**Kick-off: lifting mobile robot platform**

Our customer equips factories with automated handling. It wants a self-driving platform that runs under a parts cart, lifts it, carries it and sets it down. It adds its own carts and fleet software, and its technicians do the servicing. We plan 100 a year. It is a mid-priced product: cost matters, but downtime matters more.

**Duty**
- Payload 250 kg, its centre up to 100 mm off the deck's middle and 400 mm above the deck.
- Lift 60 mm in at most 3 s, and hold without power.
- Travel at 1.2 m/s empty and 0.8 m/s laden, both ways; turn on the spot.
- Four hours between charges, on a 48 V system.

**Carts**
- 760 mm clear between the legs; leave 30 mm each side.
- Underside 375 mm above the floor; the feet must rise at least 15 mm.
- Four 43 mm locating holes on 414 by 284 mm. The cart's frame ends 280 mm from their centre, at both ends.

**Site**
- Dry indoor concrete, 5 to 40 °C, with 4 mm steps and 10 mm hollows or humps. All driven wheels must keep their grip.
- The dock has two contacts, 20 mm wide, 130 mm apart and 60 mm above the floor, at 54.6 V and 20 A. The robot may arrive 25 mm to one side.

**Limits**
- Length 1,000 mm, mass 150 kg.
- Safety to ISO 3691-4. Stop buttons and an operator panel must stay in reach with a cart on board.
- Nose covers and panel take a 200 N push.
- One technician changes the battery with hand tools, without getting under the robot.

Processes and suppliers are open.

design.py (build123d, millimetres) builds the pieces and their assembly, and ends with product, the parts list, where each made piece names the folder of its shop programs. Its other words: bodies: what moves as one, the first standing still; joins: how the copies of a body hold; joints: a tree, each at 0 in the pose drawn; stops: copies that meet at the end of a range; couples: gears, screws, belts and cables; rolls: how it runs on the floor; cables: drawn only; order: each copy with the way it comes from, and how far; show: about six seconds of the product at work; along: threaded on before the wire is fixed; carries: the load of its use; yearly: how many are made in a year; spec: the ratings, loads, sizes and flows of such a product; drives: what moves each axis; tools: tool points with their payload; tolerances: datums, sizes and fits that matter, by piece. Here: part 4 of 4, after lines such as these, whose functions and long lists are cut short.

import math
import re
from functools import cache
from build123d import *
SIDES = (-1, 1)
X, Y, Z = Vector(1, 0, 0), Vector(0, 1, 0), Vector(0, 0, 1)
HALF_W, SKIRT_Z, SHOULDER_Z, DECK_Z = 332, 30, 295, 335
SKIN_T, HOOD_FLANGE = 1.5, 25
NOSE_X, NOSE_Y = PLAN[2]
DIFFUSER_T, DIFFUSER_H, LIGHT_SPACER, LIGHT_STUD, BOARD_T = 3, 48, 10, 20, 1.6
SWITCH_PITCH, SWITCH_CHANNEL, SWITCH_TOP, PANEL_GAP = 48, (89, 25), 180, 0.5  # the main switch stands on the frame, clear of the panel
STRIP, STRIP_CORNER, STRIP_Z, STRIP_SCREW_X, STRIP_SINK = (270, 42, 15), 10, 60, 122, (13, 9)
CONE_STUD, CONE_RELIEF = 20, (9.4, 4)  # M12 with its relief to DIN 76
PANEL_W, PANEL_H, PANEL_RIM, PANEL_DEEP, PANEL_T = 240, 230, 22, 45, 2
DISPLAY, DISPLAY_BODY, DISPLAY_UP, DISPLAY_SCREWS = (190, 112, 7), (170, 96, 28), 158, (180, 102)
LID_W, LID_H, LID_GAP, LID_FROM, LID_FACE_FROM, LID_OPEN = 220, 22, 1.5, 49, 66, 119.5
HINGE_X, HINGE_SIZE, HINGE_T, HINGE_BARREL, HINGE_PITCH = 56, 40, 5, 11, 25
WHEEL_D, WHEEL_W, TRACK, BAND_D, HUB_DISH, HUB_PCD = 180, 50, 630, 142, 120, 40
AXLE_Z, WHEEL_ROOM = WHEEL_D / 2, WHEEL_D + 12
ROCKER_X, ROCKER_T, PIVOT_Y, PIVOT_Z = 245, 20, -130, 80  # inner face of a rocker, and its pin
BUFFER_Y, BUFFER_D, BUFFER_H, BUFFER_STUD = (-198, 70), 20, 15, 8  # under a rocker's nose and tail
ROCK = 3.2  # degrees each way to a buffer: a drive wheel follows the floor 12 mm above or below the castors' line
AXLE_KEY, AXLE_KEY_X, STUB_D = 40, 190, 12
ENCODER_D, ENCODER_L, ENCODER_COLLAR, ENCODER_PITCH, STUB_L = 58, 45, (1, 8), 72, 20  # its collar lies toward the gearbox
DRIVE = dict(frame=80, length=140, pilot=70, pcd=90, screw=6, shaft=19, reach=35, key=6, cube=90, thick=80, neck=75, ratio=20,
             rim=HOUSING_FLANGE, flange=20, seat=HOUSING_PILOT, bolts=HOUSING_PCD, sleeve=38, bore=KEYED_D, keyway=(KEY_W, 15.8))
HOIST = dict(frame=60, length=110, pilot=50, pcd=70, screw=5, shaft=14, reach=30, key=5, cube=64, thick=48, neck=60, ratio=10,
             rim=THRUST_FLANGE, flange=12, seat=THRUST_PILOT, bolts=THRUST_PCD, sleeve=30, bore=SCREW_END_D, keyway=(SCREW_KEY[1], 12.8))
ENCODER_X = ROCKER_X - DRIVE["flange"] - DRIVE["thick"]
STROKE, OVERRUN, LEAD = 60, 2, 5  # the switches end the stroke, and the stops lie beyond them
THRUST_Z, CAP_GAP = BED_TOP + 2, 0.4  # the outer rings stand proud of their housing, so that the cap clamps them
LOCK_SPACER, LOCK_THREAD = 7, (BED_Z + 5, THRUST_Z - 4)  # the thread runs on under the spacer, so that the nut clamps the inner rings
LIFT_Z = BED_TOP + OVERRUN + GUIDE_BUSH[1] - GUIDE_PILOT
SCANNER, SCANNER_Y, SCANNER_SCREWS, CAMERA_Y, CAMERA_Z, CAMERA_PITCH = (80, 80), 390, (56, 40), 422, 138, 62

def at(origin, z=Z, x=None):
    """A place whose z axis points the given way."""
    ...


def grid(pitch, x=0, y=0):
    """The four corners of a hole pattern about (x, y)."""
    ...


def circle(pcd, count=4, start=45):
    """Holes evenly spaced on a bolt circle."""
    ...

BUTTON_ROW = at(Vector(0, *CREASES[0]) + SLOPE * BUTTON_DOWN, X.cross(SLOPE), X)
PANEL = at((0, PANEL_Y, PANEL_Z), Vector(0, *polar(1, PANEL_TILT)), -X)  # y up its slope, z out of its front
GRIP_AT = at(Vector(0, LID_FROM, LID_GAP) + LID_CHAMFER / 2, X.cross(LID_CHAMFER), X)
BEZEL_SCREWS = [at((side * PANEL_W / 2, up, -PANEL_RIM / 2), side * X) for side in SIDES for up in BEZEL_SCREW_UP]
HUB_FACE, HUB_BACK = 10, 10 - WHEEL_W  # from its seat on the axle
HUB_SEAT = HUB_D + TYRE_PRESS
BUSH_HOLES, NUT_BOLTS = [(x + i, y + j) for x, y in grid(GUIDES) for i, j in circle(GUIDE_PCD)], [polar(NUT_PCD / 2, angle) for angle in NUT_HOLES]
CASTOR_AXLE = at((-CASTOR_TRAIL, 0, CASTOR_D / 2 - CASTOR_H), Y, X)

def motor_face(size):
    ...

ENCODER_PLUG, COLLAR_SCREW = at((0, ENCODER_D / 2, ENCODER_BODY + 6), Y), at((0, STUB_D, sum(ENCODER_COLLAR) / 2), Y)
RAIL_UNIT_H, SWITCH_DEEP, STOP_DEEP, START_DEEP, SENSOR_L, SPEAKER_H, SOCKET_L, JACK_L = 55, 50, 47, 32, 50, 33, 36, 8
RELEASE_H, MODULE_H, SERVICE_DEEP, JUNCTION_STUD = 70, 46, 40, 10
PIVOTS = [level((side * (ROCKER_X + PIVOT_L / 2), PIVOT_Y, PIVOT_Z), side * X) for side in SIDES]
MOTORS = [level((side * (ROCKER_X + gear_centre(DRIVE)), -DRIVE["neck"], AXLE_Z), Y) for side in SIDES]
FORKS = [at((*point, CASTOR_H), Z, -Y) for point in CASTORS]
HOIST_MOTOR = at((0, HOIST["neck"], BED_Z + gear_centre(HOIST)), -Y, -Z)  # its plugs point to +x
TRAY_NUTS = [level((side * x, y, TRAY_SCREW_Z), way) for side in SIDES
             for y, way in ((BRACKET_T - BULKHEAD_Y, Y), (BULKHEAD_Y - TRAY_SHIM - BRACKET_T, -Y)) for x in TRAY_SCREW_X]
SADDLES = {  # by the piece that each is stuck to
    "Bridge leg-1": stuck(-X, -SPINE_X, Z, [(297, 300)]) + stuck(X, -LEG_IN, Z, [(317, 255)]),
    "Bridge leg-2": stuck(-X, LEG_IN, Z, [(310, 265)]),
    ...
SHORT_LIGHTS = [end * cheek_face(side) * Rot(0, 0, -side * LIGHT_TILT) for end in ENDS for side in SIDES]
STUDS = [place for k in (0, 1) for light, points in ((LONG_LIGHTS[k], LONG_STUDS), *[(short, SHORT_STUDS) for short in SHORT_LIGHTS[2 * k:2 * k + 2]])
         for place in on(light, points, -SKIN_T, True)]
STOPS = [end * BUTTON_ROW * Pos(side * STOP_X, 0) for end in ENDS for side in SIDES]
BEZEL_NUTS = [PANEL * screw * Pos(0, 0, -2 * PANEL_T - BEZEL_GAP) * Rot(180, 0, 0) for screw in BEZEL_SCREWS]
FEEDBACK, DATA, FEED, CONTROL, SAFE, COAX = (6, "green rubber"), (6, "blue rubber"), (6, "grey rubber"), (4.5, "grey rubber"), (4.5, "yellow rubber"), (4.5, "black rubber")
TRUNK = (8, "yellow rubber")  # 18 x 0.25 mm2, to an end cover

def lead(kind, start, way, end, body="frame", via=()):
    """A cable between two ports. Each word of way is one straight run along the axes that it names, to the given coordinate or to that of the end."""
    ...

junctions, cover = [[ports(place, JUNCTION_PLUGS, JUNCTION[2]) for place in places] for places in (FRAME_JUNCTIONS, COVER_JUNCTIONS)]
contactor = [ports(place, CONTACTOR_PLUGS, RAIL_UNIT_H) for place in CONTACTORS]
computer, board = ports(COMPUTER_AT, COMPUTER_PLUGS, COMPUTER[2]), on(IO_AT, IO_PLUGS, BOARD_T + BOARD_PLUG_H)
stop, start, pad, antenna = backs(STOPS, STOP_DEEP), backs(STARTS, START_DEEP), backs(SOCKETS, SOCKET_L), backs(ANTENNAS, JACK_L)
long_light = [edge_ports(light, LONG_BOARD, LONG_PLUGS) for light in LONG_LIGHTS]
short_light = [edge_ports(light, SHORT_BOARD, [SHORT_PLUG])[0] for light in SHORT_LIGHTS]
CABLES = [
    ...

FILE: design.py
    # Output board: charging contactor and lights
    lead(CONTROL, computer[1], "z280 x-230 z215 x-260 y z245 x", board[1]),
    lead(CONTROL, board[2], "z230 y255 x180 z xy", contactor[2][2]),
    lead(CONTROL, board[3], "z240 x-260 z205 y-245 z239 x-305 y-335 x", junctions[0][1]),
    lead(CONTROL, board[4], "z239 y265 x-305 y335 x", junctions[1][1]),
    # End covers: the trunks, and what stays on each cover
    lead(TRUNK, cover[0][0], "z275 x140y-388 x-100 xy-405z", junctions[0][5]),
    lead(TRUNK, cover[1][0], "z275 x140y388 x-100 xy405z", junctions[1][5]),
    lead(SAFE, stop[0], "xyz262", cover[0][5]),
    lead(SAFE, stop[1], "x-215 x-180y-370z305 x120 xyz265", cover[0][2]),
    lead(SAFE, stop[2], "x-215 x-180y370z305 x120 xyz265", cover[1][2]),
    lead(SAFE, stop[3], "xyz262", cover[1][5]),
    lead(CONTROL, start[0], "xyz272", cover[1][4]),
    lead(CONTROL, start[1], "xyz272", cover[1][3]),
    lead(CONTROL, long_light[0][1], "y-402 z275 y-370z305 x120 xyz265", cover[0][1]),
    lead(CONTROL, long_light[1][1], "y402 z275 y370z305 x120 xyz265", cover[1][1]),
    lead(CONTROL, long_light[0][2], "x170 xyz", short_light[0]),
    lead(CONTROL, long_light[0][0], "x-170 xyz", short_light[1]),
    lead(CONTROL, long_light[1][2], "x-170 xyz", short_light[2]),
    lead(CONTROL, long_light[1][0], "x170 xyz", short_light[3]),
]

# ---------------------------------------------------------------- Product

RED, DARK = "#b81f27 paint", "#2c2e30 paint"
S235, S355, DC01, C45 = "mild steel S235", "structural steel S355", "steel DC01", "steel C45"


def made(material, finish, *names):
    return {name: {"folder": name.lower().replace(" ", "_"), "material": material, "finish": finish} for name in names}


def standard(name, *names, **more):
    return {piece: {"bought": name, **more} for piece in names}


def unit(name, material, finish, parts, **more):
    """A bought unit; parts gives the grams of each of its pieces, and the first piece takes what else is given."""
    return {piece: {"bought": name, "material": material, "finish": finish, "grams": grams, **(more if k == 0 else {})} for k, (piece, grams) in enumerate(parts.items())}


def thread(d, points, start, end, male=False, pitch=None, place=Location()):
    pitch = pitch or {3: 0.5, 4: 0.7, 5: 0.8, 6: 1, 8: 1.25, 12: 1.75}[d]
    return [{"male": male, "d": d, "pitch": pitch, "from": list((place * Pos(*point, start)).position), "to": list((place * Pos(*point, end)).position)} for point in points]


def gearbox_threads(size):
    return thread(8, circle(size["bolts"]), 0, -size["flange"]) + thread(size["screw"], circle(size["pcd"]), 0, 14, place=motor_face(size))


def copies(name, last=1, first=1):
    return [f"{name}-{k}" for k in range(first, last + 1)]


def share(k, *names):
    """The copies that belong to the k-th of several like groups; (name, n) where each group has n."""
    return [copy for name, n in [name if isinstance(name, tuple) else (name, 1) for name in names] for copy in copies(name, n * (k + 1), n * k + 1)]


def put(names, way=Z, travel=60, **more):
    return {"put": [names] if isinstance(names, str) else names, "from": list(Vector(way).normalized()), "travel": travel, **more}


def slide(names, *moves):
    """Goes in by several straight moves, given from its place outward."""
    return {"put": names, "path": [list(move) for move in moves]}


def screw_in(name, places, first=1, travel=30):
    """Each goes in along its own axis; those that point the same way share a step."""
    ways = {}
    for k, place in enumerate(places):
        ways.setdefault(tuple(round(v, 6) for v in place.z_axis.direction), []).append(f"{name}-{first + k}")
    return [put(names, way, travel) for way, names in ways.items()]


def group(name, *steps):
    return {"group": name, "steps": list(steps)}


def hinge(name, body, place, **more):
    return {"name": name, "type": "hinge", "on": body, "moves": name, "at": list(place.position), "axis": list(place.z_axis.direction), **more}


CENTRE = [(0, 0)]
PIECES = {
    **made(S355, DARK, "Base plate", "Pivot beam", "Beam rib", "Pivot lug", "Rocker", "Rocker pad", "Castor pad", "Lift plate", "Mast bridge", "Bridge leg"),
    **made(S235, DARK, "Spine", "Bulkhead", "Front bulkhead", "Castor gusset", "Module shelf", "Corner post", "Nose lug", "Bed pillar", "Battery tray",
           "Lift web", "Lift rib", "Cross bar", "Sensor bracket", "Switch bracket"),
    **made(DC01, DARK, "Slot pocket"),
    **made(S235, "zinc steel", "Thrust cap", "Stop washer", "Battery clamp", "Scanner bracket"),
    **made(S355, "blackened steel", "Lift bed"),
    **made("aluminium 5052-H32", "aluminium", "Signal tray", "Power tray"),
    **made(C45, "blackened steel", "Pivot pin", "Pivot boss", "Wheel housing", "Bearing spacer", "Thrust housing", "Thrust spacer"),
    **made(C45, "zinc steel", "Axle"),
    **made("hardened shaft steel", "steel", "Guide post"),
    **made("aluminium 6061-T6", "aluminium", "Wheel hub", "Lid grip"),
    **made("foam", "black rubber", "Battery pad"),
    **made("stainless steel 304", "stainless steel", "Cone"),
    **made(S235, RED, "Deck", "Mast tie", "Nose plate"),
    **made(S355, RED, "Mast", "Mast foot", "Mast head", "Panel shell", "Lid", "Lid stop"),
    **made(DC01, RED, "Deck guard", "Front hood", "Rear hood", "Left cheek", "Right cheek", "Front bumper", "Rear bumper", "Sill", "Left panel", "Right panel",
           "Upper nose rib", "Lower nose rib", "Notch baffle", "Switch recess", "Mast cover", "Panel bezel"),
    **made("acrylic", "white plastic", "Long diffuser", "Short diffuser"),
    **made("acrylic", "#141416 plastic", "Camera window"),
    **made("acetal (POM)", "#2e2f31 plastic", "Wheel trim"),
    **made("acetal (POM)", "#3a3b3d plastic", "Charging strip"),
    **made("copper", "copper", "Charging pad"),
    **made("FR4", "white plastic", "Long light board", "Short light board"),
    **made("FR4", "green plastic", "Output board"),

    # Screws and set screws are fitted with medium thread-locker, which is no piece here
    **standard("ISO4762 M3x6", "Camera screw", "Board screw"),
    **standard("ISO4762 M4x8", "Encoder screw", "Unit screw", "Junction screw"), **standard("ISO4762 M4x10", "Floor screw", "Module screw"),
    **standard("ISO4762 M5x16", "Lift motor screw", "Bush screw"),
    **standard("ISO4762 M6x10", "Clamp screw", "Bracket screw"), **standard("ISO4762 M6x16", "Strip screw"), **standard("ISO4762 M6x20", "Drive motor screw", "Boss screw"),
    **standard("ISO4762 M8x12", "Castor screw"), **standard("ISO4762 M8x35", "Bed screw", "Nut screw"), **standard("ISO4762 M8x40", "Thrust screw"),
    **standard("ISO4762 M8x45", "Housing screw"), **standard("ISO4762 M10x20", "Stop screw"),
    **standard("ISO7380 M3x6", "Display screw", "Grip screw"), **standard("ISO7380 M4x8", "Duct screw", "Rail screw"),
    **standard("ISO7380 M4x8", "Bezel screw", "Mast cover screw", finish="zinc steel"),
    **standard("ISO7380 M4x12", "Trim screw", finish="zinc steel"), **standard("ISO7380 M4x16", "Switch screw", finish="zinc steel"),
    **standard("ISO7380 M5x8", "Cover screw", "Head screw", finish="blackened steel"), **standard("ISO7380 M5x10", "Nose screw", "Scanner screw", finish="blackened steel"),
    **standard("ISO7380 M5x12", "Tray screw"), **standard("ISO7380 M6x14", "Mast screw", finish="zinc steel"),
    **standard("ISO7380 M5x16", "Cap screw"), **standard("ISO7380 M10x20", "Post screw"),
    **standard("ISO10642 M4x10", "Hinge screw", finish="zinc steel"), **standard("ISO10642 M5x12", "Pad screw", "Terminal screw"),
    **standard("ISO10642 M5x16", "Deck screw", finish="blackened steel"), **standard("ISO10642 M6x16", "Wheel screw", finish="zinc steel"),
    **standard("ISO4026 M3x6", "Encoder set screw"), **standard("ISO4026 M6x12", "Pin screw"), **standard("ISO2338 6x16", "Bracket dowel"),
    **standard("ISO10511 M3", "Light nut"), **standard("ISO10511 M4", "Junction nut"), **standard("ISO7040 M8", "Flange nut"), **standard("ISO7040 M12", "Cone nut"),
    **standard("INSERT M5x7", "Pad insert"), **standard("STANDOFF M3x10", "Board standoff"),
    **standard("CLINCH M4", "Clinch nut", "Hinge nut", "Bezel nut", "Unit nut"), **standard("CLINCH M5", "Head nut", "Tray nut"), **standard("CLINCH M6", "Strip nut"),
    **standard("ISO7089 M5", "Tray washer"), **standard("ISO7089 M6", "Strip washer", finish="blackened steel"),
    **unit("weld stud ISO 13918 PT M3x20", "steel", "steel", {"Light stud": 1}, threads=thread(3, CENTRE, 1, LIGHT_STUD, True)),
    **unit("weld stud ISO 13918 PT M4x10", "steel", "steel", {"Junction stud": 1}, threads=thread(4, CENTRE, 2, JUNCTION_STUD, True)),
    **unit("shim ring DIN 988 8x14x0.5", "steel", "steel", {"Bed shim": 0.4}),
    **unit("spacer sleeve 6 x 3.2 x 10", "PA6", "white plastic", {"Light spacer": 0.25}),
    **unit("spacer sleeve 10 x 6.4 x 6", "steel", "zinc steel", {"Strip sleeve": 2.2}),
    **unit("rubber grommet 32x25x2", "rubber EPDM", "black rubber", {"Grommet": 4}),
    **unit("parallel key DIN 6885 A 8x7x40", "steel", "steel", {"Axle key": 17}),
    **unit("parallel key DIN 6885 A 6x6x36", "steel", "steel", {"Screw key": 10}),
    **unit("internal circlip DIN 472 62x2", "spring steel", "blackened steel", {"Bore circlip": 11}, flexible=True),
    **unit("external circlip DIN 471 30x1.5", "spring steel", "blackened steel", {"Shaft circlip": 3}, flexible=True),
    **unit("lock nut DIN 981 KM5, self-locking", "steel", "steel", {"Lock nut": 28}, threads=thread(25, CENTRE, 0, -7, pitch=1.5)),
    **unit("shaft seal 35x52x7", "rubber NBR", "black rubber", {"Shaft seal": 14}),
    **unit("flanged composite bush 20x23x16.5", "bronze", "bronze", {"Pivot bush": 15}),
    **unit("rubber buffer 20x15 M6", "rubber NR", "black rubber", {"Buffer": 11}, threads=thread(6, CENTRE, 0, -BUFFER_STUD, True)),
    **unit("ball bearing 6206-2RS", "steel", "steel", {"Wheel bearing outer": 135, "Wheel bearing inner": 65}),
    **unit("angular contact ball bearing 7205-2RS", "steel", "steel", {"Thrust bearing outer": 85, "Thrust bearing inner": 45}),
    **unit("tandem plain linear bearing 25 x 40 x 112 with pilot flange, self-lubricating", "aluminium", "aluminium", {"Guide bush": 250}),
    **unit("swivel castor 100 mm, polyurethane, 200 kg", "steel", "zinc steel", {"Castor plate": 295, "Castor fork": 304}),
    **unit("swivel castor 100 mm, polyurethane, 200 kg", "TPU", "#6b625c plastic", {"Castor wheel": 198}),
    **unit("press-on tyre 180 x 50, polyurethane 92 Shore A cast on a steel band with a 134 H7 bore, 400 kg", "TPU", "#6b625c plastic", {"Tyre": 570}),
    **unit("press-on tyre 180 x 50, polyurethane 92 Shore A cast on a steel band with a 134 H7 bore, 400 kg", "steel", "zinc steel", {"Tyre band": 680}),
    **unit("ball screw 32x5 with flanged nut and machined end", "steel", "steel", {"Ball screw": 1300, "Ball nut": 600},
           threads=thread(25, CENTRE, *LOCK_THREAD, True, 1.5)),
    **unit("right-angle hypoid gearbox 20:1, 100 N m, hollow shaft", "aluminium", "aluminium", {"Drive gearbox": 1900, "Drive gearbox output": 900, "Drive gearbox input": 200},
           threads=gearbox_threads(DRIVE) + thread(4, [(side * ENCODER_PITCH / 2, 0) for side in SIDES], ENCODER_X - ROCKER_X, ENCODER_X - ROCKER_X + 8)),
    **unit("right-angle hypoid gearbox 10:1, 35 N m, hollow shaft", "aluminium", "aluminium", {"Lift gearbox": 1080, "Lift gearbox output": 170, "Lift gearbox input": 100},
           threads=gearbox_threads(HOIST)),
    **unit("servo motor 48 V 750 W 2.4 N m 3000 rpm with 24 V brake of 0.5 N m and encoder", "aluminium", "black paint",
           {"Drive motor": 1700, "Drive motor rotor": 750, "Drive motor brake": 600, "Drive motor encoder": 150}),
    **unit("servo motor 48 V 200 W 0.64 N m 3000 rpm with 24 V brake and encoder", "aluminium", "black paint",
           {"Lift motor": 600, "Lift motor rotor": 250, "Lift motor brake": 350, "Lift motor encoder": 100}),
    **unit("safety encoder 58 x 45 with blind hollow shaft 12, 24 V", "aluminium", "aluminium", {"Wheel encoder hub": 45, "Wheel encoder": 255}, threads=thread(3, CENTRE, 0, -STUB_D / 2, place=COLLAR_SCREW)),
    **unit("inductive proximity sensor M12, 24 V PNP", "brass", "nickel", {"Limit sensor": 25}, threads=thread(12, CENTRE, 0, SENSOR_L - 6, True, 1)),
    **unit("inductive safety sensor M12, 24 V, two channels", "brass", "nickel", {"Deck sensor": 25}, threads=thread(12, CENTRE, 0, SENSOR_L - 6, True, 1)),
    **unit("panel nut M12x1", "brass", "nickel", {"Limit sensor nut": 4}, threads=thread(12, CENTRE, 0, 4, pitch=1)),
    **unit("LiFePO4 battery 48 V 20 Ah with protection board, 60 A fuse and thermistors", "ABS", "#202226 plastic", {"Battery": 12000}),
    **unit("safety laser scanner 275 degrees, 24 V 4 W", "aluminium", "#4a4d51 paint", {"Scanner": 670}, threads=thread(5, grid(SCANNER_SCREWS), 0, 8)),
    **unit("depth camera, USB 5 V 2 W", "aluminium", "#1b1b1d paint", {"Camera": 70}),
    **unit("DC converter 48 V to 24 V 240 W, with a decoupled standby input", "aluminium", "aluminium", {"Converter": 480}),
    **unit("wireless router with Ethernet switch, 24 V 6 W", "aluminium", DARK, {"Router": 230}),
    **unit("inertial sensor, USB 5 V", "aluminium", "#d9731a paint", {"Inertial sensor": 45}),
    **unit("loudspeaker with amplifier, USB 5 V 2.5 W", "steel", "black paint", {"Speaker": 130}),
    **unit("fanless computer 24 V 35 W, with CAN and RS-232", "aluminium", DARK, {"Computer": 950}),
    **unit("servo drive 48 V 20 A, 60 A peak, with torque-off and brake-release inputs and brake output", "aluminium", "black paint", {"Servo drive": 380}),
    **unit("servo amplifier 48 V 6 A, 12 A peak, with torque-off, brake-release and two limit inputs, brake output and dynamic brake", "aluminium", "black paint", {"Lift controller": 340}),
    **unit("brake chopper 57 V with resistor, 100 W, 2.5 kW peak", "aluminium", "aluminium", {"Brake chopper": 520}),
    **unit("precharge resistor 22 ohm 50 W, for a rail", "PA6", "grey plastic", {"Precharge resistor": 90}),
    **unit("charge input module 54.6 V 30 A, with ideal diodes and a voltage signal for each input", "aluminium", "aluminium", {"Charge module": 360}),
    **unit("brake release unit: 24 V 2 Ah NiMH buffer with charger, fuse, enabling relay and three outputs", "ABS", "#202226 plastic", {"Brake release unit": 780}),
    **unit("fused distribution terminals 48 V 80 A", "PA6", "grey plastic", {"Power terminals": 300}),
    **unit("fused distribution terminals 24 V 10 A", "PA6", "grey plastic", {"Control terminals": 140}),
    **unit("DC circuit breaker 50 A, two poles", "PA6", "white plastic", {"Circuit breaker": 230}),
    **unit("DC contactor 48 V 63 A, coil 24 V, with mirror contact", "PA6", "grey plastic", {"Contactor": 340}),
    **unit("safety controller 24 V 6 W with speed monitor", "PC", "yellow plastic", {"Safety controller": 460}),
    **unit("plug junction 24 V 4 A, with a trunk socket and five ports", "PA6", "black plastic", {"Frame junction": 70}),
    **unit("plug junction 24 V 4 A, with a trunk socket and five ports, for studs", "PA6", "black plastic", {"Cover junction": 70}),
    **unit("self-adhesive wire saddle 19 x 19, opening 14 x 20", "PA6", "white plastic", {"Wire saddle": 1.2}),
    **unit("slotted cable duct 38 x 45, 460 long", "PVC", "grey plastic", {"Cable duct": 110}),
    **unit("self-adhesive cable trunking 38 x 45 with lid, 220 long", "PVC", "grey plastic", {"Cross duct": 75}),
    **unit("DIN rail EN 60715 35 x 7.5, 180 long", "steel", "zinc steel", {"Signal rail": 62}),
    **unit("DIN rail EN 60715 35 x 7.5, 320 long", "steel", "zinc steel", {"Power rail": 110}),
    **unit("emergency stop button 22 mm, 40 mm head, three break contacts", "PA6", "#c8c8c8 plastic", {"Stop button": 14}, threads=thread(22, CENTRE, 0, -13, True, 1.5)),
    **unit("emergency stop button 22 mm, 40 mm head, three break contacts", "PA6", "#c4222a plastic", {"Stop button head": 12}),
    **unit("emergency stop button 22 mm, 40 mm head, three break contacts", "PA6", "black plastic", {"Stop button contacts": 42}, threads=thread(22, CENTRE, -SKIN_T, -13.5, pitch=1.5)),
    **unit("push button 22 mm, 24 V", "stainless steel", "stainless steel", {"Push button": 30}, threads=thread(22, CENTRE, 0, -16, True, 1)),
    **unit("push button 22 mm, 24 V", "PA6", "black plastic", {"Push button cap": 2}),
    **unit("panel nut M22x1", "brass", "nickel", {"Push button nut": 4}, threads=thread(22, CENTRE, 0, 3, pitch=1)),
    **unit("panel nut M22x1", "brass", "nickel", {"Bezel ring nut": 4}, threads=thread(22, CENTRE, 0, 3, pitch=1)),
    **unit("key switch 22 mm, 24 V 3 A, three positions, sprung back to the middle from both sides", "stainless steel", "stainless steel", {"Brake release switch": 40},
           threads=thread(22, CENTRE, 0, -16, True, 1)),
    **unit("key switch 22 mm, 24 V 3 A, three positions, sprung back to the middle from both sides", "brass", "nickel", {"Brake release lock": 12}),
    **unit("panel socket 22 mm, two poles, 60 V 10 A", "zinc", "nickel", {"Charging socket": 35}, threads=thread(22, CENTRE, 0, -16, True, 1)),
    **unit("rotary main switch 60 V DC 63 A, two poles", "PA6", "black plastic", {"Main switch": 190}, threads=thread(4, grid((SWITCH_PITCH, SWITCH_PITCH)), 0, -10)),
    **unit("rotary main switch 60 V DC 63 A, two poles", "PA6", "#e3b21c plastic", {"Main switch plate": 18}),
    **unit("rotary main switch 60 V DC 63 A, two poles", "PA6", "#c8c8c8 plastic", {"Main switch handle": 20}),
    **unit("screw-on cable socket M5, 10 mm2", "brass", "brass", {"Cable socket": 16}, threads=thread(5, CENTRE, 0, -9)),
    **unit("touch display 7 inch, 24 V 8 W", "ABS", "black plastic", {"Display": 560}, threads=thread(3, grid(DISPLAY_SCREWS), 0, 5.5)),
    **unit("elbow antenna 2.4 and 5 GHz on a bulkhead jack", "ABS", "black plastic", {"Antenna": 22}, threads=thread(6.35, CENTRE, 0, -JACK_L, True, 0.706)),
    **unit("panel nut 1/4-36", "brass", "brass", {"Antenna nut": 0.5}, threads=thread(6.35, CENTRE, 0, 2, pitch=0.706)),
    **unit("torque hinge 40x40, 1.2 N m", "zinc", "chrome", {"Hinge fixed leaf": 38, "Hinge moving leaf": 27}),
}
PIECES["Cone"]["threads"] = thread(12, CENTRE, -CONE_RELIEF[1], -CONE_STUD, True)

HANDS = ("left", "right")
BODIES = {"frame": ["Base plate-1"]}
JOINTS, COUPLES, WHEELS = [], [], []
for k, hand in enumerate(HANDS):
    BODIES[f"{hand} rocker"] = share(k, "Rocker", "Rocker pad", ("Buffer", 2), "Pivot boss", ("Boss screw", 4), ("Pivot bush", 2),
                                     "Castor plate", ("Castor screw", 4), "Wheel housing", ("Wheel bearing outer", 2),
                                     "Bearing spacer", "Bore circlip", "Shaft seal", "Drive gearbox", ("Housing screw", 4), "Drive motor", "Drive motor brake",
                                     "Drive motor encoder", ("Drive motor screw", 4), "Wheel encoder", ("Encoder screw", 2))
    BODIES[f"{hand} wheel"] = share(k, "Axle", "Axle key", "Wheel hub", "Tyre", "Tyre band", ("Wheel screw", 6), ("Wheel bearing inner", 2), "Shaft circlip",
                                    "Drive gearbox output", "Wheel encoder hub", "Encoder set screw")
    BODIES[f"{hand} rotor"] = share(k, "Drive motor rotor", "Drive gearbox input")
    JOINTS += [hinge(f"{hand} rocker", "frame", at(PIVOTS[k].position, X), range=[-ROCK, ROCK], holds_by="load"),  # the floor sets it, under wheel and castor
               hinge(f"{hand} wheel", f"{hand} rocker", at((SIDES[k] * TRACK / 2, 0, AXLE_Z), X)),
               hinge(f"{hand} rotor", f"{hand} rocker", MOTORS[k])]
    COUPLES.append({"follows": f"{hand} rotor", "drive": f"{hand} wheel", "ratio": SIDES[k] * DRIVE["ratio"], "unit": True,
                    "between": share(k, "Drive gearbox input", "Drive gearbox output")})
    WHEELS.append([f"{hand} wheel", f"Tyre-{k + 1}"])
for k, carrier in enumerate(("left rocker", "right rocker", "frame", "frame")):
    swivel, wheel = f"castor swivel {k + 1}", f"castor wheel {k + 1}"
    BODIES[swivel], BODIES[wheel] = share(k, "Castor fork"), share(k, "Castor wheel")
    JOINTS += [hinge(swivel, carrier, FORKS[k]), hinge(wheel, swivel, FORKS[k] * CASTOR_AXLE)]
    WHEELS.append([wheel, *BODIES[wheel]])
BODIES |= {
    "lift": share(0, "Lift plate", ("Lift web", 2), ("Lift rib", 2), ("Cross bar", 2), "Ball nut", ("Nut screw", 6), ("Flange nut", 6), ("Guide bush", 4), ("Bush screw", 16),
                  "Deck", ("Deck guard", 2), ("Cone", 4), ("Cone nut", 4), ("Deck screw", 8)),
    "lift screw": share(0, "Ball screw", "Screw key", "Thrust spacer", "Lock nut", ("Thrust bearing inner", 2), "Lift gearbox output"),
    "lift rotor": share(0, "Lift motor rotor", "Lift gearbox input"),
    "lid": share(0, "Lid", "Lid stop", "Lid grip", ("Grip screw", 2), ("Hinge moving leaf", 2)) + share(1, ("Hinge screw", 4), ("Hinge nut", 4)),
}
JOINTS += [
    {"name": "lift", "type": "slide", "on": "frame", "moves": "lift", "at": [0, 0, LIFT_Z], "axis": [0, 0, 1], "range": [-OVERRUN, STROKE + OVERRUN]},
    hinge("lift screw", "frame", Pos(0, 0, THRUST_Z)), hinge("lift rotor", "frame", HOIST_MOTOR),
    # Both hinges hold the lid, 2.4 N m against its 0.8; one is named
    hinge("lid", "frame", PANEL * at((0, PANEL_H + HINGE_BARREL / 2, LID_GAP / 2), -X), range=[0, LID_OPEN], holds_by=["Hinge fixed leaf-1", "Hinge moving leaf-1"]),
]
COUPLES += [
    {"follows": "lift screw", "drive": "lift", "ratio": -360 / LEAD, "between": ["Ball screw-1", "Ball nut-1"], "unit": True},
    {"follows": "lift rotor", "drive": "lift screw", "ratio": HOIST["ratio"], "between": ["Lift gearbox input-1", "Lift gearbox output-1"], "unit": True},
]
STOP_PAIRS = [("lift", -OVERRUN, "Guide bush-1", "Lift bed-1"), ("lift", STROKE + OVERRUN, "Guide bush-1", "Stop washer-1"), ("lid", LID_OPEN, "Lid stop-1", "Panel shell-1"),
              *[(f"{hand} rocker", angle, buffer, "Base plate-1") for k, hand in enumerate(HANDS) for angle, buffer in zip((ROCK, -ROCK), share(k, ("Buffer", 2)))]]


def joined(how, piece, others):
    return [[other, piece, how] for other in others]


# Frame, rockers and carriage are MIG welded, and the covers' corners TIG welded and dressed. On sills, ribs, guards, spines and the battery tray
# a weld is a row of stitches, and on the studs a shot of the stud gun
WALLS = ["Front bulkhead-1", "Bulkhead-1"]
JOINS = [
    *joined("weld", "Base plate-1", WALLS + share(0, "Pivot beam", ("Spine", 2), ("Corner post", 4), ("Castor gusset", 4), ("Nose lug", 2),
                                                  ("Bed pillar", 4), "Battery tray", "Sensor bracket", "Switch bracket")),
    *joined("weld", "Pivot beam-1", share(0, "Beam rib", ("Spine", 2), ("Pivot lug", 4))),
    *joined("press", "Base plate-1", copies("Bracket dowel", 4)),
    *[join for leg in copies("Bridge leg", 2) for join in joined("weld", leg, [WALLS[1], "Mast bridge-1"])],
    *[join for spine in copies("Spine", 2) for join in joined("weld", spine, [*WALLS, "Beam rib-1"])],
    *[join for k, (shelf, post) in enumerate(zip(copies("Module shelf", 2) + copies("Castor pad", 2), (1, 3, 2, 4))) for join in (
        *joined("weld", shelf, [WALLS[k // 2], f"Castor gusset-{k + 1}", f"Corner post-{post}"]),
        *joined("weld", WALLS[k // 2], [f"Castor gusset-{k + 1}", f"Corner post-{post}"]))],
    ["Slot pocket-1", "Corner post-2", "weld"], ["Slot pocket-2", "Corner post-4", "weld"],
    *[join for web in copies("Lift web", 2) for join in joined("weld", web, ["Lift plate-1", *copies("Lift rib", 2), *copies("Cross bar", 2)])],
    *joined("weld", "Lift plate-1", copies("Lift rib", 2)), *joined("press", "Lift bed-1", copies("Guide post", 4)),
    ["Nose plate-1", "Front bumper-1", "weld"], *joined("press", "Nose plate-1", copies("Strip nut", 2)),
    *joined("weld", "Deck-1", copies("Deck guard", 2)),
    *joined("press", "Signal tray-1", share(0, ("Tray nut", 4), ("Unit nut", 6), ("Board standoff", 4))),
    *joined("press", "Power tray-1", share(1, ("Tray nut", 4)) + copies("Unit nut", 16, 7)), *joined("press", "Charging strip-1", copies("Pad insert", 4)),
    *[[f"Wire saddle-{k}", host, "glue"] for k, host in enumerate([host for host, places in SADDLES.items() for _ in places], 1)],
    *joined("snap", "Power rail-1", ["Power terminals-1", "Precharge resistor-1", "Circuit breaker-1", *copies("Contactor", 3)]),
    *joined("snap", "Signal rail-1", ["Safety controller-1", "Control terminals-1"]),
    ["Notch baffle-1", "Right panel-1", "weld"], ["Lid stop-1", "Lid-1", "weld"],
    *joined("press", "Panel shell-1", share(0, ("Head nut", 4), ("Hinge nut", 4))), *joined("press", "Lid-1", share(1, ("Hinge nut", 4))),
    *joined("press", "Panel bezel-1", copies("Bezel nut", 4)), *joined("glue", "Battery clamp-1", copies("Battery pad", 2)),
    *joined("weld", "Mast-1", ["Mast foot-1", "Mast head-1", *copies("Mast tie", 2)]),
]
COVERS = [("Front hood-1", "Left cheek-1", "Right cheek-1", "Front bumper-1"), ("Rear hood-1", "Left cheek-2", "Right cheek-2", "Rear bumper-1")]

for k, (top, left, right, bumper) in enumerate(COVERS):
    studs = share(k, ("Light stud", 7))
    JOINS += [*joined("weld", top, [left, right, *studs[:3], *share(k, "Upper nose rib", "Lower nose rib", ("Junction stud", 2))]),
              *joined("weld", left, [bumper, f"Lower nose rib-{k + 1}", *studs[3:5]]), *joined("weld", right, [bumper, f"Lower nose rib-{k + 1}", *studs[5:]]),
              [f"Sill-{k + 1}", bumper, "weld"], [f"Camera window-{k + 1}", top, "glue"],
              [f"Rocker pad-{k + 1}", f"Rocker-{k + 1}", "weld"], *joined("press", f"Pivot boss-{k + 1}", share(k, ("Pivot bush", 2))),
              *joined("press", f"Axle-{k + 1}", share(k, ("Wheel bearing inner", 2))), *joined("press", f"Wheel housing-{k + 1}", share(k, "Shaft seal")),
              [f"Tyre band-{k + 1}", f"Wheel hub-{k + 1}", "press"], [f"Cross duct-{k + 1}", WALLS[k], "glue"],
              *joined("press", f"{HANDS[k].title()} panel-1", share(k, ("Clinch nut", 7)))]


def saddle_steps(*hosts):
    first = lambda host: 1 + sum(len(SADDLES[other]) for other in list(SADDLES)[:list(SADDLES).index(host)])
    return [step for host in hosts if host in SADDLES for step in screw_in("Wire saddle", SADDLES[host], first(host), 12)]


def rocker_steps(k):
    out = SIDES[k] * X
    one = lambda *names: share(k, *names)
    return [
        group(f"{HANDS[k]} axle", put(one("Wheel housing")), put(one("Shaft seal"), out), put(one("Axle"), out, 200),
              put([f"Wheel bearing {ring}-{2 * k + 2}" for ring in ("outer", "inner")], -out, 200), put(one("Bearing spacer"), -out, 200),
              put([f"Wheel bearing {ring}-{2 * k + 1}" for ring in ("outer", "inner")], -out, 200),
              put(one("Shaft circlip"), -out, 200), put(one("Bore circlip"), -out, 200), put(one("Axle key"), -Y, 20)),
        group(f"{HANDS[k]} drive", put(one("Drive gearbox", "Drive gearbox output", "Drive gearbox input")),
              put(one("Drive motor", "Drive motor rotor", "Drive motor brake", "Drive motor encoder"), -Y), put(one(("Drive motor screw", 4)), -Y, 160)),
        group(f"{HANDS[k]} boss", put(one("Pivot boss")), put(f"Pivot bush-{2 * k + 1}", -out), put(f"Pivot bush-{2 * k + 2}", out)),
        group(f"{HANDS[k]} rocker", put(one("Rocker")), put(one("Rocker pad")), put(one(("Buffer", 2)), -Z),
              put(f"@{HANDS[k]} boss", out), put(one(("Boss screw", 4)), out),
              put(f"@{HANDS[k]} axle", out, 150), put(f"@{HANDS[k]} drive", -out, 130), put(one(("Housing screw", 4)), out, 100)),
        slide([f"@{HANDS[k]} rocker"], Z * 8, Y * 100, Z * 260), put(one("Pivot pin"), out, 120), put(one(("Pin screw", 2))),
        slide(one("Wheel encoder", "Wheel encoder hub"), -out * 50, Z * 200), put(one(("Encoder screw", 2)), -out), put(one("Encoder set screw")),
    ]


def cover_steps(k):
    top, left, right, bumper = COVERS[k]
    out, name = SIDES[k] * Y, ("front cover", "rear cover")[k]
    lights = [place * Rot(180, 0, 0) for place in SHORT_LIGHTS[2 * k:2 * k + 2]]
    studs, stops = STUDS[7 * k:7 * k + 7], STOPS[2 * k:2 * k + 2]
    steps = [put(top), put(left, -SIDES[k] * X), put(right, SIDES[k] * X), put(bumper, out), put(f"Sill-{k + 1}", -out, 200),
             put(share(k, "Lower nose rib", "Upper nose rib"), -out, 200), *([] if k else [put("Nose plate-1", Y), put(copies("Strip nut", 2), Y)]),
             *screw_in("Light stud", studs, 7 * k + 1), put(share(k, ("Junction stud", 2)), -Z), slide(share(k, "Camera window"), -Z * 2.5, -out * 60),
             put(share(k, "Cover junction"), -Z), put(share(k, ("Junction nut", 2)), -Z), *saddle_steps(top),
             put(share(k, "Long diffuser"), -out), *screw_in("Short diffuser", lights, 2 * k + 1), *screw_in("Light spacer", studs, 7 * k + 1),
             put(share(k, "Long light board"), -out), *screw_in("Short light board", lights, 2 * k + 1), *screw_in("Light nut", studs, 7 * k + 1)]
    for n, place in enumerate(stops, 2 * k):
        steps += [put(share(n, "Stop button", "Stop button head"), place.z_axis.direction), put(share(n, "Stop button contacts"), -place.z_axis.direction, 30)]
    if k:
        up = BUTTON_ROW.z_axis.direction
        steps += [*[put(share(n, "Push button", "Push button cap"), up) for n in (0, 1)], put(copies("Push button nut", 2), -up, 40)]
    return [group(name, *steps), put(f"@{name}", out, 250)]


PANEL_OUT, PANEL_UP = PANEL.z_axis.direction, PANEL.y_axis.direction
# Each weldment is coated before anything is fitted to it, and the harness is laid before the lift and the covers go on;
ORDER = [
    put("Base plate-1"), put("Battery tray-1"), put("Pivot beam-1"), put(copies("Spine", 2)), put("Beam rib-1", Z, 200), put(WALLS[0], -Y), put(WALLS[1], Y),
    put(copies("Corner post", 2), -X), put(copies("Corner post", 4, 3), X), put(copies("Castor gusset", 4), Z, 250), put(copies("Module shelf", 2), -Y, 120),
    put(copies("Castor pad", 2), Y, 120), put(copies("Bed pillar", 4), Z, 250), put(copies("Nose lug", 2)), put(copies("Pivot lug", 4), Z, 250),
    put(["Sensor bracket-1", "Switch bracket-1"], Z, 250), put(copies("Slot pocket", 2), -Y), put(copies("Bridge leg", 2), Y, 100), put("Mast bridge-1"),
    put(copies("Bracket dowel", 4)),
    *rocker_steps(0), *rocker_steps(1),
    *[put(share(k, "Castor plate", "Castor fork", "Castor wheel"), -Z, 150) for k in range(4)], put(copies("Castor screw", 16), -Z, 20),
    *[step for k, side in enumerate(SIDES) for step in (
        group(f"{HANDS[k]} wheel", put(share(k, "Wheel hub")), put(share(k, "Tyre band", "Tyre"), side * X)), put(f"@{HANDS[k]} wheel", side * X),
        put(share(k, ("Wheel screw", 6)), side * X))],
    put(["Converter-1", "Router-1", "Inertial sensor-1", "Speaker-1"], Z, 280), put(copies("Floor screw", 8), Z, 280),
    # The main switch is wired while it lies open, before the tray goes over it
    put("Main switch-1", Z, 150), put("Switch recess-1", X), put("Main switch plate-1", X), put(copies("Switch screw", 4), X), put("Main switch handle-1", X),
    slide(copies("Limit sensor", 2) + copies("Deck sensor", 2), Y * 45, Z * 150), slide(copies("Limit sensor nut", 4), -Y * 25, Z * 150),
    slide(copies("Limit sensor nut", 8, 5), Y * 35, Z * 150), put(copies("Cross duct", 2), Z, 150),
    *saddle_steps(*copies("Bridge leg", 2), "Castor gusset-1", "Castor gusset-4", "Castor pad-1", *copies("Spine", 2)),
    group("signal tray", put("Signal tray-1"), *screw_in("Tray nut", TRAY_NUTS[:4]), put(share(0, ("Unit nut", 6), ("Board standoff", 4)), -Z), *saddle_steps("Signal tray-1"),
          put(["Cable duct-1", "Signal rail-1", "Computer-1", "Output board-1"]),
          put(share(0, ("Duct screw", 2), ("Rail screw", 2), ("Unit screw", 2), ("Board screw", 4))), put(["Safety controller-1", "Control terminals-1"])),
    group("power tray", put("Power tray-1"), *screw_in("Tray nut", TRAY_NUTS[4:], 5), put(copies("Unit nut", 16, 7), -Z), *saddle_steps("Power tray-1"),
          put(["Cable duct-2", "Power rail-1", *copies("Servo drive", 2), "Lift controller-1"]),
          put(share(1, ("Duct screw", 2), ("Rail screw", 2)) + copies("Unit screw", 8, 3)), put(["Power terminals-1", "Precharge resistor-1", "Circuit breaker-1", *copies("Contactor", 3)])),
    put("@signal tray", Z, 150), put("@power tray", Z, 150), put(copies("Tray screw", 4), -Y), put(copies("Tray washer", 4)), put(copies("Tray screw", 8, 5), Y),
    put(["Brake release unit-1", "Charge module-1", "Brake chopper-1"], Z, 150), put(copies("Module screw", 6), Z, 150),
    put(copies("Frame junction", 2), Z, 40), put(copies("Junction screw", 2), -Y), put(copies("Junction screw", 4, 3), Y), *saddle_steps(WALLS[0]),
    # The lift is built and run on the bench, and goes in as one; its lock nut is tightened in the open, before the housing is on the bed
    group("spindle", put("Thrust housing-1"), *[put(share(k, "Thrust bearing outer", "Thrust bearing inner")) for k in (0, 1)], put("Thrust cap-1"), put(copies("Cap screw", 4)),
          put(["Ball screw-1", "Ball nut-1"], Z, 130), put("Thrust spacer-1", -Z, 80), put("Lock nut-1", -Z, 80), put("Screw key-1", Y, 20)),
    group("lift drive", put(share(0, "Lift gearbox", "Lift gearbox output", "Lift gearbox input")),
          put(share(0, "Lift motor", "Lift motor rotor", "Lift motor brake", "Lift motor encoder"), Y), put(copies("Lift motor screw", 4), Y, 140)),
    group("carriage", put("Lift plate-1"), put(copies("Lift web", 2)), put(copies("Lift rib", 2), Z, 110), put(copies("Cross bar", 2)),
          put(copies("Guide bush", 4), -Z), put(copies("Bush screw", 16), -Z, 110)),
    group("lift", put("Lift bed-1"), put(copies("Guide post", 4)), put(copies("Post screw", 4), -Z), put("@spindle", Z, 260), put("@lift drive", -Z),
          put(copies("Thrust screw", 4), Z, 200), put("@carriage", Z, 200), put(copies("Nut screw", 6), Z, 130),
          *[slide([f"Flange nut-{k}" for k, (x, _) in enumerate(NUT_BOLTS, 1) if side * x > 0], -Z * 15, side * X * 150) for side in SIDES],
          put(copies("Stop washer", 4)), put(copies("Stop screw", 4))),
    put(copies("Bed shim", 4), Z, 200), put("@lift", Z, 300), put(copies("Bed screw", 4), Z, 230),
    # To change the battery, front cover, scanner bracket and clamp come off: ten screws, all from the front, the sides or above.
    # The cover is drawn forward on its slack leads, and their three plugs are pulled
    put("Battery-1", -Y, 320), group("clamp", put("Battery clamp-1"), put("Battery pad-1", -Z), put("Battery pad-2", Y, 30)), put("@clamp", -Y), put(copies("Clamp screw", 2), -Y),
    *[step for k, end in enumerate(SIDES) for step in (
        group(f"scanner {k + 1}", put(share(k, "Scanner bracket")), put(share(k, "Scanner"), end * Y, 120), put(share(k, ("Scanner screw", 4)), -Z),
              put(share(k, "Camera")), put(share(k, ("Camera screw", 2)))),
        slide([f"@scanner {k + 1}"], Z * 12, end * Y * 30, Z * 200), put(share(k, ("Bracket screw", 2))))],
    group("lid", put("Lid-1"), put("Lid stop-1", PANEL_UP), put(share(1, ("Hinge nut", 4)), -PANEL_UP, 10),
          put("Lid grip-1", (PANEL * GRIP_AT).z_axis.direction), put(copies("Grip screw", 2), -(PANEL * GRIP_AT).z_axis.direction, 12)),
    group("shell", put("Panel shell-1"), put(copies("Head nut", 4), PANEL_OUT), put(copies("Hinge nut", 4), -PANEL_UP, 10), put("Grommet-1", PANEL_OUT)),
    group("screen", put("Panel bezel-1"), *screw_in("Bezel nut", BEZEL_NUTS, travel=10), put("Display-1", PANEL_OUT), put(copies("Display screw", 4), -PANEL_OUT),
          put(["Brake release switch-1", "Brake release lock-1"], PANEL_OUT), put("Charging socket-1", PANEL_OUT),
          put(copies("Bezel ring nut", 2), -PANEL_OUT, 50)),
    group("mast", put("Mast-1"), put("Mast foot-1", -Z), put("Mast head-1", PANEL_OUT), put(copies("Mast tie", 2), -Y),
          put("Antenna-1", -X), put("Antenna-2", X), put("Antenna nut-1", X, 15), put("Antenna nut-2", -X, 15),
          put("@shell", PANEL_OUT), put(copies("Head screw", 4), -PANEL_OUT, 12), put("@screen", PANEL_OUT), *screw_in("Bezel screw", [PANEL * screw for screw in BEZEL_SCREWS]),
          put("@lid", PANEL_OUT), *[put(share(k, "Hinge fixed leaf", "Hinge moving leaf"), PANEL_UP) for k in (0, 1)], put(copies("Hinge screw", 8), PANEL_UP)),
    put("@mast"), put(copies("Mast screw", 4), Z, 20), put("Mast cover-1", -Y), put(copies("Mast cover screw", 4), -Y),
    *cover_steps(0), *cover_steps(1),
    group("left side", put("Left panel-1"), put(copies("Clinch nut", 7), X), put("Wheel trim-1", -X), put(copies("Trim screw", 7), -X)),
    group("right side", put("Right panel-1"), put("Notch baffle-1", -X), put(copies("Clinch nut", 14, 8), -X), put("Wheel trim-2", X), put(copies("Trim screw", 14, 8), X)),
    put("@left side", -X, 120), put("@right side", X, 120), put(copies("Cover screw", 8), -X), put(copies("Cover screw", 16, 9), X), put(copies("Nose screw", 2), -Y),
    group("charger", put("Charging strip-1"), put(copies("Pad insert", 4), -Y), put(copies("Charging pad", 2), -Y), put(copies("Pad screw", 4), -Y),
          put(copies("Cable socket", 2), Y), put(copies("Terminal screw", 2), -Y)),
    put("@charger", -Y), put(copies("Strip sleeve", 2), -Y), put(copies("Strip washer", 2), -Y), put(copies("Strip screw", 2), -Y),
    group("deck", put("Deck-1"), put("Deck guard-1", -Z, 80), put("Deck guard-2", -Z, 80), put(copies("Cone", 4)), put(copies("Cone nut", 4), -Z)),
    put("@deck", Z, 100), put(copies("Deck screw", 8)),
]
PAYLOAD = 250  # kg

product = {
    "name": "Lifting mobile robot platform",
    "yearly": 100,
    "pieces": PIECES,
    "bodies": BODIES,
    "joins": JOINS,
    "joints": JOINTS,
    "stops": [{"joint": joint, "at": value, "between": between} for joint, value, *between in STOP_PAIRS],
    "couples": COUPLES,
    "rolls": {"along": [0, -1, 0], "wheels": WHEELS},
    # Wheels: 2.4 N m x 20 x 0.9. Lift: 0.64 N m x 10 x 0.8 on a lead of 5 gives 6.4 kN. The peaks are current limits set in the drives.
    "drives": [*[{"joint": f"{hand} wheel", "by": share(k, "Drive motor", "Drive motor rotor"), "rated": 43, "peak": 100, "speed": 900, "brake": True} for k, hand in enumerate(HANDS)],
               {"joint": "lift", "by": ["Lift motor-1", "Lift motor rotor-1"], "rated": 5000, "peak": 10000, "speed": 25, "brake": True}],
    "tools": [{"on": "Deck-1", "at": [0, 0, DECK_Z], "payload_kg": PAYLOAD}],
    "carries": [{"on": ["Deck-1"], "newtons": round(9.81 * PAYLOAD)}],
    "tolerances": {"Wheel hub": {"features": [{"at": [HUB_SEAT / 2, 0, HUB_FACE - WHEEL_W / 2], "size": "h7"}]}},  # the tyre's seat
    "cables": CABLES,
    "order": ORDER,
    "show": [{"move": {"lid": 100}, "seconds": 0.8}, {"move": {"lid": 0}, "seconds": 0.7}, {"light": True, "move": {"roll": 500}, "seconds": 1.3},
             {"move": {"lift": STROKE}, "seconds": 1.2}, {"move": {"roll": 0}, "seconds": 1.3}, {"move": {"lift": 0}, "seconds": 1}],
    "spec": {"size": [TRACK + WHEEL_W, 2 * NOSE_Y - SKIN_T + STRIP[2], None], "grams": 150000, "volts": 48},
}
